We need a greasable tie rod end for tractor steering, meaning a ball joint on a threaded shank. It goes to tractor builders and to workshops that replace worn ones, about 50,000 a year. It has to fit what's already out there. The shank screws into tubes threaded 1-1/8-12 UNF right hand, with at least 50 mm of full thread and its end 102 to 106 mm from the stud's axis. The steering arm sits above the joint. Its eye has a 1:8 taper, 23 mm at the wide lower end, and is 19 to 20 mm thick. Workshops stock 3/4-16 UNF nuts for the top. A fitter must be able to see that the nut can't come loose.

Plan for 15 kN peaks along the rod and 8 kN back and forth for life, plus 10 kN trying to pull the stud out and 5 kN pushing it in. The stud has to turn all the way round and tilt at least 18 degrees in every direction. I want 2 to 10 N·m to turn it, and no rattle until at least 1 mm has worn away, with nobody adjusting anything. It lives in mud, rain and sun. It gets fresh grease from a hand gun at each service, and the old grease has to get out. When it's worn out, it's replaced whole. Nothing may hang more than 35 mm below the rod's centre line, and I'd like it under 1.6 kg.

Factory cost should stay under 9 euros, bought parts included. We make steel chassis parts. We have no powder press, and our thread roller only takes small straight blanks.

**Design reasoning**

## What the joint has to carry

The rod's force acts at the ball's centre and the arm holds the stud some way above, so the stud is a short cantilever. Three cases size it:

- 15 kN peak and 8 kN reversing along the rod: bending in the stud and shank, pressure on the seats.
- 10 kN outward: the ball against the opening that the stud passes through.
- 5 kN inward: whatever closes the bottom of the socket.

For the reversing load I allow 190 MPa in the stud, because a taper frets in its eye.

## Ball, neck and 20 degrees of tilt

Tilt, neck and retention compete. A thicker neck or more tilt needs a wider throat, which leaves less seat above the ball.

The arm's underside sits 24.1 mm above the ball's centre. At 8 kN the 23 mm section there sees 8,000 × 24.1 / 1,194 = 161 MPa. The neck, 16.5 mm up, is 21 mm thick and sees 145 MPa. A 19 mm neck with the same radius would be narrowest 17.3 mm up and see 206 MPa, over the limit.

The ball is 35.92 mm in a 36 mm seat. The throat is rounded so that the neck's 4 mm radius nests on it at 20 degrees. It opens to 30.6 mm, 5.3 mm less than the ball.

| Ball | Result with the same neck and tilt |
|---|---|
| 32 mm | about 122 mm² of seat resists pull-out, against 229 mm² |
| **36 mm** | 1.41 kg complete |
| 40 mm | head, ball, cup and cover scale from 0.83 to 1.14 kg; the total of 1.7 kg misses 1.6 |

## Keeping the play out in a shallow head

A spring under a lower cup takes up wear without adjustment. The choices around it:

| Question | Taken | Alternative, and why it loses |
|---|---|---|
| Spring | three disc springs, 40 × 20.4 × 1, in 4.95 mm | A coil for 875 N at 30 mm mean diameter and 800 MPa needs 4.4 mm wire. Three turns are 13 mm solid, which puts the nipple 37 mm below the rod |
| Ball height | 8 mm above the shank's axis | On the axis, everything below drops 8 mm, again to 37 mm |
| Cup | ground to slide in the bore | A loose cup leaves 15 kN on the upper seat. Its slope pushes the ball down with about 2.4 kN even at 0.12 friction, far above the preload |
| Upper seat | cut in the housing | A pressed-in seat is another hardened, ground piece to pay for |
| Closing | lip rolled over a cover | A screwed plug needs a thread and a lock, and adjusts what the spring already follows |

The raised ball costs bending in the shank. At 15 kN the thread's root, about 26 mm, sees 28 MPa of tension and 70 MPa of bending, 98 MPa in all.

For the cup to share the load, its clearances must match the seat's. It has 0.04 mm in the bore and 0.04 mm on the ball, together the 0.08 mm that the ball has in the seat.

Each disc is pressed from 2.3 to 1.65 mm, so the stack can follow 1.95 mm of wear. The cup starts 2 mm below the seat's lower face, which leaves room for that rise. Under a hard push the cup sinks 0.4 mm, then its foot meets the cover. The foot is 4.55 mm long and the flat stack 3 mm, so the discs never go flat.

At 0.12 friction, 875 N gives 3.4 N·m at the top of the seat and 1.0 N·m at the bottom of the cup, 4.4 N·m in all.

## Closing the bottom

The cover is 4.76 mm plate. With 5 kN on the cup's foot and support at the lip, plate bending gives about 160 MPa, roughly doubled at the nipple's hole to 320 MPa. S355 yields at 355 MPa. A 3 mm plate would reach 400 MPa even away from the hole, and would not hold the nipple's 4.5 mm of thread.

The lip is 1.5 mm thick and is rolled round a 1.2 mm edge radius. Its outer fibres stretch 1.5 / (2 × 1.2 + 1.5) = 38%, so it must stay soft.

## Grease in, dirt out

Grease enters at the bottom and passes through the cup's 12 mm hole. Four grooves take it to a gallery round the ball's equator, and four more in the upper seat take it to the throat. The upper four lie 45 degrees off the rod's line, away from the highest pressure.

The boot's collar grips the taper just under the arm, and its skirt hangs free over the head. A clamped skirt would seal better, but it would trap old grease and add a ring to buy and fit. At 20 degrees the arm comes within 3.0 mm of the head's edge, so the skirt is at most about 1.6 mm thick.

## Holding the arm

The taper ends 2.5 to 3.5 mm inside the eye, so the nut bears on the arm and draws the taper tight. A nylon-insert nut also holds, but nobody can see that it does. I take a slotted nut and a split pin. With either eye thickness, the 4 mm pin hole lies within the nut's slots.

## How each piece is made at 50,000 a year

| Piece | Material | Process, and what it asks |
|---|---|---|
| Housing | C45 | Drop forged and normalised, then turned and grooved. Seat induction hardened, seat and bore ground, oiled. Parting plane through the shank's axis, with draft both ways. The shank's thread is cut, as our roller cannot take the forging |
| Ball stud | 16MnCr5 | Cold headed, thread rolled, turned and drilled. Hardened with a case on the ball alone, so the neck stays tough; ground |
| Ball cup | 16MnCr5 | Cold formed and pierced, since we cannot sinter. Grooved, case hardened, ground. Hollows open along the axis |
| Cover | S355 | Blanked from stock plate; edge rounded, drilled and tapped in one chucking; zinc plated |
| Dust boot | Chloroprene rubber | Compression moulded; stands grease and ozone |

Bought: three DIN 2093 C 40 discs, a 3/4-16 slotted nut, a 3.2 × 32 split pin and a 1/4-28 grease nipple.

## Assembly

1. Hold the housing with its large opening up, grease the seat and drop the stud through, thread first.
2. Add the cup and the three discs, stacked alternately.
3. Press the cover onto its step against the spring and roll the lip over it.
4. Screw in the nipple and pump until grease shows round the neck.
5. Stretch the boot onto the taper, then fit nut and pin loosely. The boot ships high on the taper; the arm pushes it down.

## Check against the brief

| Target | Verdict |
|---|---|
| Shank | Met: 1-1/8-12, about 60 mm of full thread, end at 103 mm |
| Arm and nut | Met: the taper grips 16.5 mm of the eye |
| 15 kN peak | Stud 302 MPa against a core yield of about 590, shank 98 MPa against 305 for normalised C45: met by calculation. Seat pressure, estimated at 110 MPa, to be tested |
| 8 kN reversing | Stud 161 MPa against 190, met by calculation. Shank's cut thread, 52 MPa at its root, and seat wear to be tested |
| 10 kN out | Met by calculation: about 55 MPa on the seat, grooves deducted, against a yield of 305 MPa even before hardening |
| 5 kN in | Not shown yet: cover about 320 MPa against 355, too close for a rough doubling. Stress at the tapped hole to be worked out before release, with thicker plate if it fails; the rolled lip to be tested |
| Tilt 18°, full turn | Met: 20° every way; the boot's folding to be tested |
| 2 to 10 N·m | 4.4 N·m new by calculation; rise after bedding in to be tested |
| 1 mm of wear | The springs follow 1.95 mm, or 1.55 mm with 0.4 mm of tolerance against it; rattle under the reversing load to be tested |
| Nut visibly locked | Met: split pin |
| Grease through, dirt out | To be tested |
| 35 mm below the rod | Met: 29 mm, at the nipple's tip |
| 1.6 kg | Met: housing 0.84, stud 0.31, cup 0.12, cover 0.06, rest 0.08; 1.41 kg |
| 9 euros | Not costed; suppliers' prices and our process times have to be added up before release. Served by the seat in the housing, stock plate, standard discs, the rolled lip and the unclamped boot |

Trade-offs I accept, except where marked open:

- The stud endures about 9.5 kN reversing; 15 kN is a peak only.
- The cup's share of the load depends on friction in the bore. With slippery grease, more goes to the upper seat. Open: the wear and rattle tests must include such a grease.
- Nothing stops the cup from turning, so two of its grooves can end up on the rod's line.
- The top 2.5 to 3.5 mm of the eye is not gripped.
- A free skirt keeps out less water than a clamped one, and the oiled housing will rust on the surface. The rust is open: the buyer has to be asked, and the housing needs a coating if the answer is no.

design.py (build123d, millimetres) builds the pieces and their assembly, and ends with product, the parts list, where each made piece names the folder of its shop programs. Its other words: bodies: what moves as one, the first standing still; joins: how the copies of a body hold; joints: a tree, each at 0 in the pose drawn; holds_by: the pair that keeps a setting, or hand, or load; stops: copies that meet at the end of a range; order: each copy with the way it comes from, and how far; show: about six seconds of the product at work; stands: false if it is held, hung or bolted down; mounted: what a wall, door or bench holds; set: formed after fitting; bends: pressed aside as the other moves; part_of: the larger machine; yearly: how many are made in a year; spec: the ratings, loads, sizes and flows of such a product; turn: leaves its place by turning; tolerances: datums, sizes and fits that matter, by piece.

FILE: design.py
"""Greasable heavy-duty tie rod end: a spring-loaded ball joint on a threaded shank."""
from math import cos, radians, sin, sqrt, tan

from build123d import *


INCH = 25.4
SWING = 20  # of the stud from upright, every way
ROD_LOAD, PULL_OUT, PUSH_IN = 15000, 10000, 5000  # peak loads in newtons; the stud endures 9500 reversing (190 MPa at the eye)

# Housing: origin where the socket's axis meets the shank's, in the forging's parting plane
HEAD_D = 61  # at the flash line
HEAD_TOP, HEAD_BOTTOM = 20.5, -19
HEAD_TOP_D, HEAD_BOTTOM_D, HEAD_EDGE = 57, 55.5, 2
FLASH, FLASH_H = 0.25, 1.5  # the flash line stands proud of the barrel
BAND_H, BAND_DRAFT = 7.5, 3.5  # band left by the trimming die
ROOT_D, ROOT_BLEND = 32, 3  # the shank as forged, and its blend into the head
SHANK_D, SHANK_PITCH = 1.125 * INCH, INCH / 12
SHANK_THREAD_X, SHANK_END = 35, 103
SHANK_NECK_D, SHANK_NECK_R, SHANK_NECK_X = 27.2, 5, 33.5
SHANK_TIP_D, SHANK_TIP_L = 24.5, 5
ROOT_X = SHANK_NECK_X - sqrt(SHANK_NECK_R**2 - (SHANK_NECK_R - (ROOT_D - SHANK_NECK_D) / 2) ** 2)
LIP_D, LIP_H, LIP_EDGE, LIP_ROOT = 50, 3.5, 2.7, 0.8
LIP_T, LIP_MOUTH_D = 1.5, 41
LIP_STRAIGHT_H = 5.4  # before it is rolled
BALL_Z = 8  # height of the ball's centre
SEAT_D, SEAT_EDGE = 36, 0.3
GALLERY_H = 2  # ring of grease round the ball's equator, between seat and cup; the cup rises into it with wear
SEAT_GROOVE = (3 / 8 * INCH, 0.6, 45)  # diameter and depth of four grease grooves, and their angle off the rod's line
BORE_D, BORE_TOP, BORE_CORNER = 42, BALL_Z + GALLERY_H / 2, 0.8
STEP_D, STEP_CORNER = LIP_D - 2 * LIP_T, 0.4

# Cover
COVER_D, COVER_T = STEP_D - 0.3, 4.76  # 3/16 plate takes the nipple's whole thread and the cup's blows
COVER_EDGE, COVER_SINK_D = LIP_EDGE - LIP_T, 6.8  # the lip is rolled round this edge
COVER_Z = HEAD_BOTTOM - LIP_H + LIP_T
STEP_Z = COVER_Z + COVER_T

# Preload spring: three discs DIN 2093 C 40, stacked alternately
SPRING_D, SPRING_BORE_D, SPRING_T, SPRING_FREE, SPRINGS = 40, 20.4, 1, 2.3, 3
SPRING_FITTED = SPRING_FREE - 0.65  # 875 N, and 1.95 of stroke in the stack for wear and tolerance

# Ball stud: origin at the ball's centre
BALL_D, BALL_FLAT = SEAT_D - 0.08, -16
NECK_D, NECK_R, NECK_ANGLE = 21, 4, 25
TAPER_D, TAPER_L, TAPER = 23.5, 20.5, 1 / 8  # 1:8 taper; a steering arm's eye of 23, 19 to 20 thick, seats 11.5 above the head
STUD_D, STUD_PITCH = 0.75 * INCH, INCH / 16  # 3/4-16 UNF-2A
STUD_BLANK_D = 17.95  # the class's pitch diameter, where the rolled thread ends
STUD_TIP, STUD_CHAMFER = 64.5, 1.4
PIN_Z = 56
PIN_HOLE_D, PIN_SINK_D = 4, 6  # also takes the ISO 1234 size 4 or 5/32 pin of a refit
NECK_X = NECK_D / 2 + NECK_R  # centre of the neck's radius
NECK_Z = sqrt((BALL_D / 2 + NECK_R) ** 2 - NECK_X**2)
NECK_FOOT = tuple(v * BALL_D / (BALL_D + 2 * NECK_R) for v in (NECK_X, NECK_Z))
NECK_TOP = (NECK_X - NECK_R * cos(radians(NECK_ANGLE)), NECK_Z + NECK_R * sin(radians(NECK_ANGLE)))
TAPER_Z = NECK_TOP[1] + (TAPER_D / 2 - NECK_TOP[0]) / tan(radians(NECK_ANGLE))
TAPER_END, TAPER_END_D = TAPER_Z + TAPER_L, TAPER_D - TAPER * TAPER_L
STUD_THREAD_Z = TAPER_END + STUD_PITCH

# Housing's throat, from the ball's centre: rounded so that the neck nests on it at full swing
THROAT_CENTRE = Vector(NECK_X, NECK_Z).rotate(Axis.Z, -SWING)
THROAT_R = THROAT_CENTRE.length - SEAT_D / 2
THROAT_D = 2 * (THROAT_CENTRE.X - THROAT_R)
SEAT_TOP = THROAT_CENTRE.normalized() * SEAT_D / 2

# Ball cup: origin at the ball's centre. Its play in the bore and on the ball add up to the ball's in the seat, so both share the rod's load
CUP_D, CUP_SEAT_D = BORE_D - 0.04, BALL_D + 0.04
CUP_TOP, CUP_EDGE, CUP_ROOT = -GALLERY_H / 2, 0.8, 0.3
CUP_GROOVE = (5 / 32 * INCH, 0.8, 0)  # four grease grooves, from the hole to the gallery
CUP_FOOT_D, CUP_HOLE_D = 20, 12  # the foot guides the discs, the hole passes the grease
CUP_TRAVEL = 0.4  # until its foot stops on the cover, before the discs are flat
CUP_BOTTOM = STEP_Z + SPRINGS * SPRING_FITTED - BALL_Z
CUP_FOOT = STEP_Z + CUP_TRAVEL - BALL_Z

# Slotted hex nut, ASME B18.2.2, 3/4-16
NUT_AF, NUT_H, NUT_FACE_D, NUT_CORNER = 1.125 * INCH, 16.9, 28, 1
SLOT_W, SLOT_DEPTH = 5.2, 7.2
NUT_LEAD = 0.7  # countersink of the thread
NUT_Z = 42  # above the ball's centre

# Split pin, ISO 1234, 3.2 x 32
PIN_D = 2.8
PIN_EYE_D, PIN_EYE_H = 5.6, 6.4
PIN_LEGS = ((32, 3), (35.2, 33))  # length and spread of the upper and the lower leg
PIN_OUT = 3  # the eye stands off the stud

# Grease nipple, SAE J534, 1/4-28
NIPPLE_D, NIPPLE_PITCH = 0.25 * INCH, INCH / 28  # a taper thread that seals and locks itself, drawn straight
NIPPLE_THREAD_L, NIPPLE_BORE_D = 4.5, 2.5
NIPPLE_AF, NIPPLE_HEX_H, NIPPLE_H = 7.1, 2.3, 8
NIPPLE_WAIST, NIPPLE_BEAD, NIPPLE_TIP_D = (2.8, -4.3), (3.25, -5.8), 5.2

# Dust boot: origin at the top of the collar
BOOT_D, BOOT_H = 60, 24.5
BOOT_RIM_D, BOOT_RIM_H, BOOT_LIP = 58.5, 2.5, 0.6  # the thin lip's mouth is wider than the top of the head
COLLAR_D, COLLAR_H, BOOT_EDGE = 33, 4.2, 0.5
BOOT_WALL, BOOT_ROOF, BOOT_BORE_D = 2, 2.5, 20  # the collar is hollow, and its bore is stretched over the taper
BOOT_Z = NUT_Z - 0.4  # as sold; on the vehicle the arm pushes it down, and the skirt drapes over the head's edge

AXIS_Z = NIPPLE_H - COVER_Z  # height of the shank's axis
ALONG, BACK, TURN = 5, 4, 31


def on_sphere(d, r=None, z=None):
    """The point (r, z) of a sphere about the origin, from either of the two."""
    return (sqrt(d * d / 4 - z * z), z) if r is None else (r, sqrt(d * d / 4 - r * r))


def groove_path_r(seat_d, d, depth):
    """Radius of a grease groove's centre line about the ball's centre."""
    return seat_d / 2 + depth - d / 2


def make_grooves(seat_d, d, depth, angle):
    """Two crossed rings, which cut four grooves into a seat."""
    return [Rot(0, 0, angle + turn) * Rot(90, 0, 0) * Solid.make_torus(groove_path_r(seat_d, d, depth), d / 2) for turn in (0, 90)]


def make_head(shank_end):
    """The forged barrel, with the shank as forged."""
    slope = tan(radians(BAND_DRAFT))
    with BuildPart() as head:
        with BuildSketch(Plane.YZ) as barrel:
            with BuildLine():
                belly = TangentArc((HEAD_D / 2, 0), (HEAD_BOTTOM_D / 2, HEAD_BOTTOM), tangent=(-slope, -1))
                Polyline(belly @ 1, (0, HEAD_BOTTOM), (0, HEAD_TOP), (HEAD_TOP_D / 2, HEAD_TOP), (HEAD_D / 2 - BAND_H * slope, BAND_H), belly @ 0)
            make_face()
            fillet(barrel.vertices().sort_by_distance((HEAD_TOP_D / 2, HEAD_TOP))[0], HEAD_EDGE)
        revolve(axis=Axis.Z)
        with BuildSketch(Plane.YZ.rotated((90, 0, 0))):
            Circle(ROOT_D / 2)
        extrude(amount=shank_end)
        fillet(head.edges().filter_by(GeomType.BSPLINE), ROOT_BLEND)
        with BuildSketch(Plane.YZ):  # flash line
            Polygon((HEAD_D / 2 - FLASH, -FLASH_H / 2), (HEAD_D / 2 + FLASH, 0), (HEAD_D / 2 - FLASH, FLASH_H / 2), align=None)
        revolve(axis=Axis.Z)
    return head.part


def make_housing(rolled=True):
    """rolled=False gives it as machined, with the lip standing straight."""
    lip_end = HEAD_BOTTOM - (LIP_H if rolled else LIP_STRAIGHT_H)
    with BuildPart() as housing:
        add(make_head(SHANK_END))
        with BuildSketch(Plane.XZ):  # what is turned off the shank
            with BuildLine():
                neck = RadiusArc((ROOT_X, ROOT_D / 2), (SHANK_NECK_X, SHANK_NECK_D / 2), -SHANK_NECK_R)
                Polyline(neck @ 1, (SHANK_THREAD_X, SHANK_D / 2), (SHANK_END - SHANK_TIP_L, SHANK_D / 2),
                         (SHANK_END, SHANK_TIP_D / 2), (SHANK_END, HEAD_TOP), (ROOT_X, HEAD_TOP), neck @ 0)
            make_face()
        revolve(axis=Axis.X, mode=Mode.SUBTRACT)
        with BuildSketch(Plane.XZ) as socket:  # bore and the cover's step
            Polygon((0, HEAD_BOTTOM), (STEP_D / 2, HEAD_BOTTOM), (STEP_D / 2, STEP_Z), (BORE_D / 2, STEP_Z), (BORE_D / 2, BORE_TOP), (0, BORE_TOP), align=None)
            fillet(socket.vertices().sort_by_distance((BORE_D / 2, BORE_TOP))[0], BORE_CORNER)
            fillet(socket.vertices().sort_by_distance((STEP_D / 2, STEP_Z))[0], STEP_CORNER)
        revolve(axis=Axis.Z, mode=Mode.SUBTRACT)
        with BuildSketch(Plane.XZ * Pos(0, BALL_Z)):  # seat and throat
            with BuildLine():
                seat = RadiusArc(on_sphere(SEAT_D, z=GALLERY_H / 2 + SEAT_EDGE), SEAT_TOP, -SEAT_D / 2)
                throat = TangentArc(SEAT_TOP, THROAT_CENTRE + (0, THROAT_R), tangent=seat % 1)
                Polyline(throat @ 1, (0, (throat @ 1).Y), (0, GALLERY_H / 2), (SEAT_D / 2 + SEAT_EDGE, GALLERY_H / 2), seat @ 0)
            make_face()
        revolve(axis=Axis.Z, mode=Mode.SUBTRACT)
        with Locations((0, 0, BALL_Z)):
            add(make_grooves(SEAT_D, *SEAT_GROOVE), mode=Mode.SUBTRACT)
        with BuildSketch(Plane.XZ) as lip:
            with BuildLine():
                root = RadiusArc((LIP_D / 2, HEAD_BOTTOM - LIP_ROOT), (LIP_D / 2 + LIP_ROOT, HEAD_BOTTOM), LIP_ROOT)
                inside = Polyline(root @ 1, (STEP_D / 2, HEAD_BOTTOM), (STEP_D / 2, COVER_Z))
                if rolled:
                    rim = Polyline(inside @ 1, (LIP_MOUTH_D / 2, COVER_Z), (LIP_MOUTH_D / 2, lip_end), (LIP_D / 2 - LIP_EDGE, lip_end))
                    RadiusArc(rim @ 1, root @ 0, -LIP_EDGE)
                else:
                    Polyline(inside @ 1, (STEP_D / 2, lip_end), (LIP_D / 2, lip_end), root @ 0)
            make_face()
            if rolled:
                fillet(lip.vertices().sort_by_distance((STEP_D / 2, COVER_Z))[0], COVER_EDGE)
        revolve(axis=Axis.Z)
    return housing.part


def make_ball_stud():
    with BuildPart() as stud:
        with BuildSketch(Plane.XZ):
            with BuildLine():
                ball = ThreePointArc(on_sphere(BALL_D, z=BALL_FLAT), (BALL_D / 2, 0), NECK_FOOT)
                ThreePointArc(NECK_FOOT, (NECK_D / 2, NECK_Z), NECK_TOP)
                Polyline(NECK_TOP, (TAPER_D / 2, TAPER_Z), (TAPER_END_D / 2, TAPER_END), (STUD_BLANK_D / 2, TAPER_END + STUD_PITCH / 2),
                         (STUD_BLANK_D / 2, STUD_THREAD_Z), (STUD_D / 2, STUD_THREAD_Z), (STUD_D / 2, STUD_TIP - STUD_CHAMFER),
                         (STUD_D / 2 - STUD_CHAMFER, STUD_TIP), (0, STUD_TIP), (0, BALL_FLAT), ball @ 0)
            make_face()
        revolve(axis=Axis.Z)
        with Locations(*(Pos(0, 0, PIN_Z) * Rot(side, 0, 0) * Pos(0, 0, STUD_D / 2) for side in (90, -90))):
            CounterSinkHole(PIN_HOLE_D / 2, PIN_SINK_D / 2, STUD_D, counter_sink_angle=90)
    return stud.part


def make_ball_cup():
    with BuildPart() as cup:
        with BuildSketch(Plane.XZ) as section:
            Polygon((0, CUP_FOOT), (CUP_FOOT_D / 2, CUP_FOOT), (CUP_FOOT_D / 2, CUP_BOTTOM), (CUP_D / 2, CUP_BOTTOM),
                    (CUP_D / 2, CUP_TOP), (0, CUP_TOP), align=None)
            fillet(section.vertices().group_by(Axis.X)[-1], CUP_EDGE)
            fillet(section.vertices().filter_by_position(Axis.X, CUP_FOOT_D / 2, CUP_FOOT_D / 2), CUP_ROOT)
            Circle(CUP_SEAT_D / 2, mode=Mode.SUBTRACT)
            chamfer(section.vertices().sort_by_distance((CUP_SEAT_D / 2, CUP_TOP))[0], SEAT_EDGE)
        revolve(axis=Axis.Z)
        Hole(CUP_HOLE_D / 2)
        add(make_grooves(CUP_SEAT_D, *CUP_GROOVE), mode=Mode.SUBTRACT)
    return cup.part


def make_disc_spring():
    """At its fitted height, standing on its outer edge."""
    with BuildPart() as disc:
        with BuildSketch(Plane.XZ):
            Polygon((SPRING_D / 2, 0), (SPRING_D / 2, SPRING_T), (SPRING_BORE_D / 2, SPRING_FITTED),
                    (SPRING_BORE_D / 2, SPRING_FITTED - SPRING_T), align=None)
        revolve(axis=Axis.Z)
    return disc.part


def make_cover():
    with BuildPart() as cover:
        with BuildSketch():
            Circle(COVER_D / 2)
        extrude(amount=COVER_T)
        outer, inner = cover.edges().filter_by(GeomType.CIRCLE).sort_by(Axis.Z)
        fillet(outer, COVER_EDGE)
        fillet(inner, STEP_CORNER)
        with Locations(Rot(180, 0, 0)):
            CounterSinkHole(NIPPLE_D / 2, COVER_SINK_D / 2, counter_sink_angle=90)
    return cover.part


def make_dust_boot():
    with BuildPart() as boot:
        with BuildSketch(Plane.XZ) as section:
            inside = COLLAR_D / 2 - BOOT_WALL
            Polygon((BOOT_BORE_D / 2, 0), (BOOT_BORE_D / 2, -BOOT_ROOF), (inside, -BOOT_ROOF), (inside, -COLLAR_H),
                    (BOOT_D / 2 - BOOT_LIP, -BOOT_H), (BOOT_D / 2, -BOOT_H), (BOOT_RIM_D / 2, BOOT_RIM_H - BOOT_H),
                    (COLLAR_D / 2, -COLLAR_H), (COLLAR_D / 2, 0), align=None)
            fillet(section.vertices().filter_by_position(Axis.Y, -COLLAR_H - BOOT_EDGE, 0), BOOT_EDGE)
        revolve(axis=Axis.Z)
    return boot.part


def make_castle_nut():
    drop = NUT_FACE_D / 2 * tan(radians(30))
    with BuildPart() as nut:
        with BuildSketch() as hexagon:
            RegularPolygon(NUT_AF / 2, 6, major_radius=False)
            fillet(hexagon.vertices(), NUT_CORNER)
        extrude(amount=NUT_H)
        with BuildSketch(Plane.XZ):  # the bore, and the corners' chamfers
            Polygon((STUD_D / 2, NUT_LEAD), (STUD_D / 2 + NUT_LEAD, 0), (NUT_FACE_D / 2, 0), (NUT_FACE_D, drop),
                    (NUT_FACE_D, NUT_H - drop), (NUT_FACE_D / 2, NUT_H), (STUD_D / 2, NUT_H), align=None)
        revolve(axis=Axis.Z, mode=Mode.INTERSECT)
        with BuildSketch(Plane.XY.offset(NUT_H)):
            with PolarLocations(NUT_AF / 2, 6, start_angle=30):
                Rectangle(NUT_AF / 2, SLOT_W)
        extrude(amount=-SLOT_DEPTH, mode=Mode.SUBTRACT)
    return nut.part


def make_cotter_pin():
    """The eye's foot is at the origin; the legs run down -z through the stud and are spread along x."""
    gap = 0.03  # half the play between the legs
    r, h = (PIN_EYE_D - PIN_D) / 2 + gap, PIN_EYE_H - PIN_EYE_D / 2  # inside of the eye, and its centre
    r_foot = (h * h + gap * gap - r * r) / (2 * (r - gap))
    x, z = (r_foot + gap) * r / (r_foot + r), r_foot * h / (r_foot + r)
    with BuildPart() as pin:
        for side, (length, spread) in zip((1, -1), PIN_LEGS):
            with BuildSketch() as wire:  # half round
                Circle(PIN_D / 2)
                with Locations((side * (gap - PIN_D), 0)):
                    Rectangle(2 * PIN_D, 2 * PIN_D, mode=Mode.SUBTRACT)
            with BuildLine(Plane.XZ) as leg:
                straight = Line((side * gap, 0), (side * gap, -PIN_OUT - STUD_D))
                bend = JernArc((side * gap, -PIN_OUT - STUD_D), (0, -1), PIN_D, side * spread)
                PolarLine(bend @ 1, length - straight.length - bend.length, direction=bend % 1)
            sweep(wire.sketch, path=leg.line)
        with BuildLine(Plane.XZ) as loop:
            foot = TangentArc((-gap, 0), (-x, z), tangent=(0, 1))
            eye = TangentArc((-x, z), (x, z), tangent=foot % 1)
            TangentArc((x, z), (gap, 0), tangent=eye % 1)
        sweep(wire.sketch, path=loop.line)
    return pin.part


def make_grease_nipple():
    """The hexagon seats on z = 0, with the head below it."""
    with BuildPart() as nipple:
        with BuildSketch():
            RegularPolygon(NIPPLE_AF / 2, 6, major_radius=False, rotation=45)
        extrude(amount=-NIPPLE_H)
        with BuildSketch(Plane.XZ):  # the hexagon's chamfer, waist and bead
            with BuildLine():
                waist = RadiusArc((NIPPLE_AF / 2 - 0.1, -NIPPLE_HEX_H), NIPPLE_WAIST, -2)
                bead = ThreePointArc(NIPPLE_WAIST, NIPPLE_BEAD, (NIPPLE_TIP_D / 2, -NIPPLE_H))
                Polyline(bead @ 1, (0, -NIPPLE_H), (0, 0), (NIPPLE_AF, 0), waist @ 0)
            make_face()
        revolve(axis=Axis.Z, mode=Mode.INTERSECT)
        Cylinder(NIPPLE_D / 2, NIPPLE_THREAD_L, align=(Align.CENTER, Align.CENTER, Align.MIN))
        Hole(NIPPLE_BORE_D / 2)  # shut as sold by a check ball and its spring
    return nipple.part


CENTRE = Vector(0, 0, AXIS_Z + BALL_Z)
STUD = Pos(CENTRE) * Rot(-BACK, ALONG, TURN)
STUD_AXIS, PIN_AXIS = Plane(STUD).z_dir, Plane(STUD).y_dir
DISCS = [Pos(0, 0, AXIS_Z + STEP_Z + (k + k % 2) * SPRING_FITTED) * Rot(180 * (k % 2), 0, 0) for k in reversed(range(SPRINGS))]
REACH = SWING - 0.5
RANGES = {"tilt": [-REACH - BACK, REACH - BACK], "lean": [ALONG - REACH, ALONG + REACH]}  # across the shank, and along it
BELOW = [0, 0, -1]

if __name__ == "__main__":
    assembly = Compound(children=[
        Pos(0, 0, AXIS_Z) * make_housing(),  # Housing-1
        STUD * make_ball_stud(),  # Ball stud-1
        Pos(CENTRE) * make_ball_cup(),  # Ball cup-1
        *[place * make_disc_spring() for place in DISCS],  # Disc spring
        Pos(0, 0, AXIS_Z + COVER_Z) * make_cover(),  # Cover-1
        Pos(0, 0, AXIS_Z + COVER_Z) * make_grease_nipple(),  # Grease nipple-1
        STUD * Pos(0, 0, BOOT_Z) * make_dust_boot(),  # Dust boot-1
        STUD * Pos(0, 0, NUT_Z) * make_castle_nut(),  # Castle nut-1
        STUD * Pos(0, STUD_D / 2 + PIN_OUT, PIN_Z) * Rot(-90, 0, -90) * make_cotter_pin(),  # Cotter pin-1
    ])

product = {
    "name": "Greasable tie rod end",
    "yearly": 50000,
    "part_of": "tractor steering linkage",
    "stands": False,
    "mounted": ["Housing-1"],  # by its shank in the tie rod; the steering arm also holds the stud's taper
    "pieces": {
        "Housing": {"folder": "housing", "material": "steel C45", "finish": "#7a767c steel", "set": True,
                    "threads": [{"male": True, "d": SHANK_D, "pitch": SHANK_PITCH, "from": [SHANK_THREAD_X, 0, 0], "to": [SHANK_END, 0, 0]}]},
        "Ball stud": {"folder": "ball_stud", "material": "case-hardening steel 16MnCr5", "finish": "steel",
                      "threads": [{"male": True, "d": STUD_D, "pitch": STUD_PITCH, "from": [0, 0, STUD_THREAD_Z], "to": [0, 0, STUD_TIP]}]},
        "Ball cup": {"folder": "ball_cup", "material": "case-hardening steel 16MnCr5", "finish": "steel"},
        "Cover": {"folder": "cover", "material": "structural steel S355", "finish": "zinc steel"},
        "Dust boot": {"folder": "dust_boot", "material": "rubber CR", "finish": "black rubber"},
        # A stock DIN 2093 C 40 disc, drawn at its fitted height
        "Disc spring": {"bought": "Belleville spring 40 x 20.4 x 1, free height 2.3, 875 N as fitted at 1.65", "material": "spring steel 51CrV4",
                        "finish": "phosphated, dark grey", "grams": 7.3},
        "Castle nut": {"bought": "slotted hex nut 3/4-16 UNF, ASME B18.2.2, grade 5, yellow zinc", "material": "steel",
                       "finish": "#c4b486 zinc steel", "grams": 48,
                       "threads": [{"male": False, "d": STUD_D, "pitch": STUD_PITCH, "from": [0, 0, NUT_LEAD], "to": [0, 0, NUT_H]}]},
        "Cotter pin": {"bought": "opened split pin ISO1234 3.2 x 32, zinc-plated steel", "material": "mild steel",
                       "finish": "zinc steel", "grams": 2, "set": True},  # bought straight, spread after fitting
        "Grease nipple": {"bought": "grease nipple 1/4-28 taper thread, SAE J534, straight", "material": "zinc steel",
                          "finish": "zinc steel", "grams": 2.6,
                          "threads": [{"male": True, "d": NIPPLE_D, "pitch": NIPPLE_PITCH, "from": [0, 0, NIPPLE_THREAD_L], "to": [0, 0, 0]}]},
    },
    "bodies": {"housing": ["Housing-1"], "stud": ["Ball stud-1", "Dust boot-1", "Castle nut-1", "Cotter pin-1"]},
    "joins": [["Housing-1", "Cover-1", "stake"],  # the lip is rolled over the cover all round
              ["Dust boot-1", "Ball stud-1", "press"]],  # the collar is stretched on by hand and can be slid down the taper

    # The stud swings in a cone of SWING about the upright and turns without end; the spring presses the cup on its ball
    "joints": [{"name": "swivel", "type": "ball", "on": "housing", "moves": "stud", "at": CENTRE, "axis": STUD_AXIS,
                "range": {**RANGES, "turn": [-180, 180]}, "holds_by": ["Ball cup-1", "Ball stud-1"]}],
    "stops": [{"joint": f"swivel.{way}", "at": end, "between": ["Ball stud-1", "Housing-1"]} for way, ends in RANGES.items() for end in ends],
    "bends": [["Dust boot-1", "Housing-1"]],  # the skirt meets the housing at full swing
    "order": [
        {"put": ["Housing-1"]},  # seat, bore, ball, cup and discs go together smeared with grease
        {"put": ["Ball stud-1"], "from": -STUD_AXIS, "travel": 100},
        {"put": ["Ball cup-1"], "from": BELOW, "travel": 40},
        *({"put": [f"Disc spring-{k + 1}"], "from": BELOW, "travel": 20} for k in range(SPRINGS)),
        {"put": ["Cover-1"], "from": BELOW, "travel": 15},  # pressed onto its step against the spring, then the lip is rolled
        {"put": ["Grease nipple-1"], "from": BELOW, "travel": 15},  # then the joint is pumped full, until grease shows all round the neck
        {"put": ["Dust boot-1"], "from": STUD_AXIS, "travel": 50},
        {"put": ["Castle nut-1"], "from": STUD_AXIS, "travel": 25},
        {"put": ["Cotter pin-1"], "from": PIN_AXIS, "travel": 40},
    ],
    "show": [
        {"move": {"swivel.tilt": RANGES["tilt"][0]}, "seconds": 1},
        {"move": {"swivel.tilt": RANGES["tilt"][1]}, "seconds": 1.2},
        {"move": {"swivel.tilt": -BACK, "swivel.lean": RANGES["lean"][1]}, "seconds": 0.8},
        {"move": {"swivel.tilt": 0, "swivel.lean": 0}, "seconds": 0.6},
        {"move": {"swivel.turn": 90}, "seconds": 0.7},
        {"move": {"swivel.turn": -90}, "seconds": 1.1},
        {"move": {"swivel.turn": 0}, "seconds": 0.6},
    ],
    "tolerances": {
        "Housing": {"features": [{"at": [BORE_D / 2, 0, 0], "size": "JS6"}]},
        "Ball cup": {"features": [{"at": [CUP_D / 2, 0, CUP_BOTTOM / 2], "size": "js6"}]},
    },
    "spec": {
        "size": [133.8, 62, 102],
        "grams": 1400,
        "use": "vehicle, outdoor",
        "mates": [["Housing-1", "1-1/8-12"], ["Ball stud-1", "3/4-16"], ["Ball stud-1", "taper 1:8, eye 23"]],
        "loads": [{"on": "Ball stud-1", "newtons": ROD_LOAD, "way": [1, 0, 0], "at": CENTRE},
                  {"on": "Ball stud-1", "newtons": PULL_OUT, "way": STUD_AXIS},
                  {"on": "Ball stud-1", "newtons": PUSH_IN, "way": -STUD_AXIS}],
        "flows": [{"of": "grease", "bar": 20, "in": [0, 0, 1], "out": [1 - THROAT_D / 2, 0, AXIS_Z + HEAD_TOP - 1]}],
    },
}
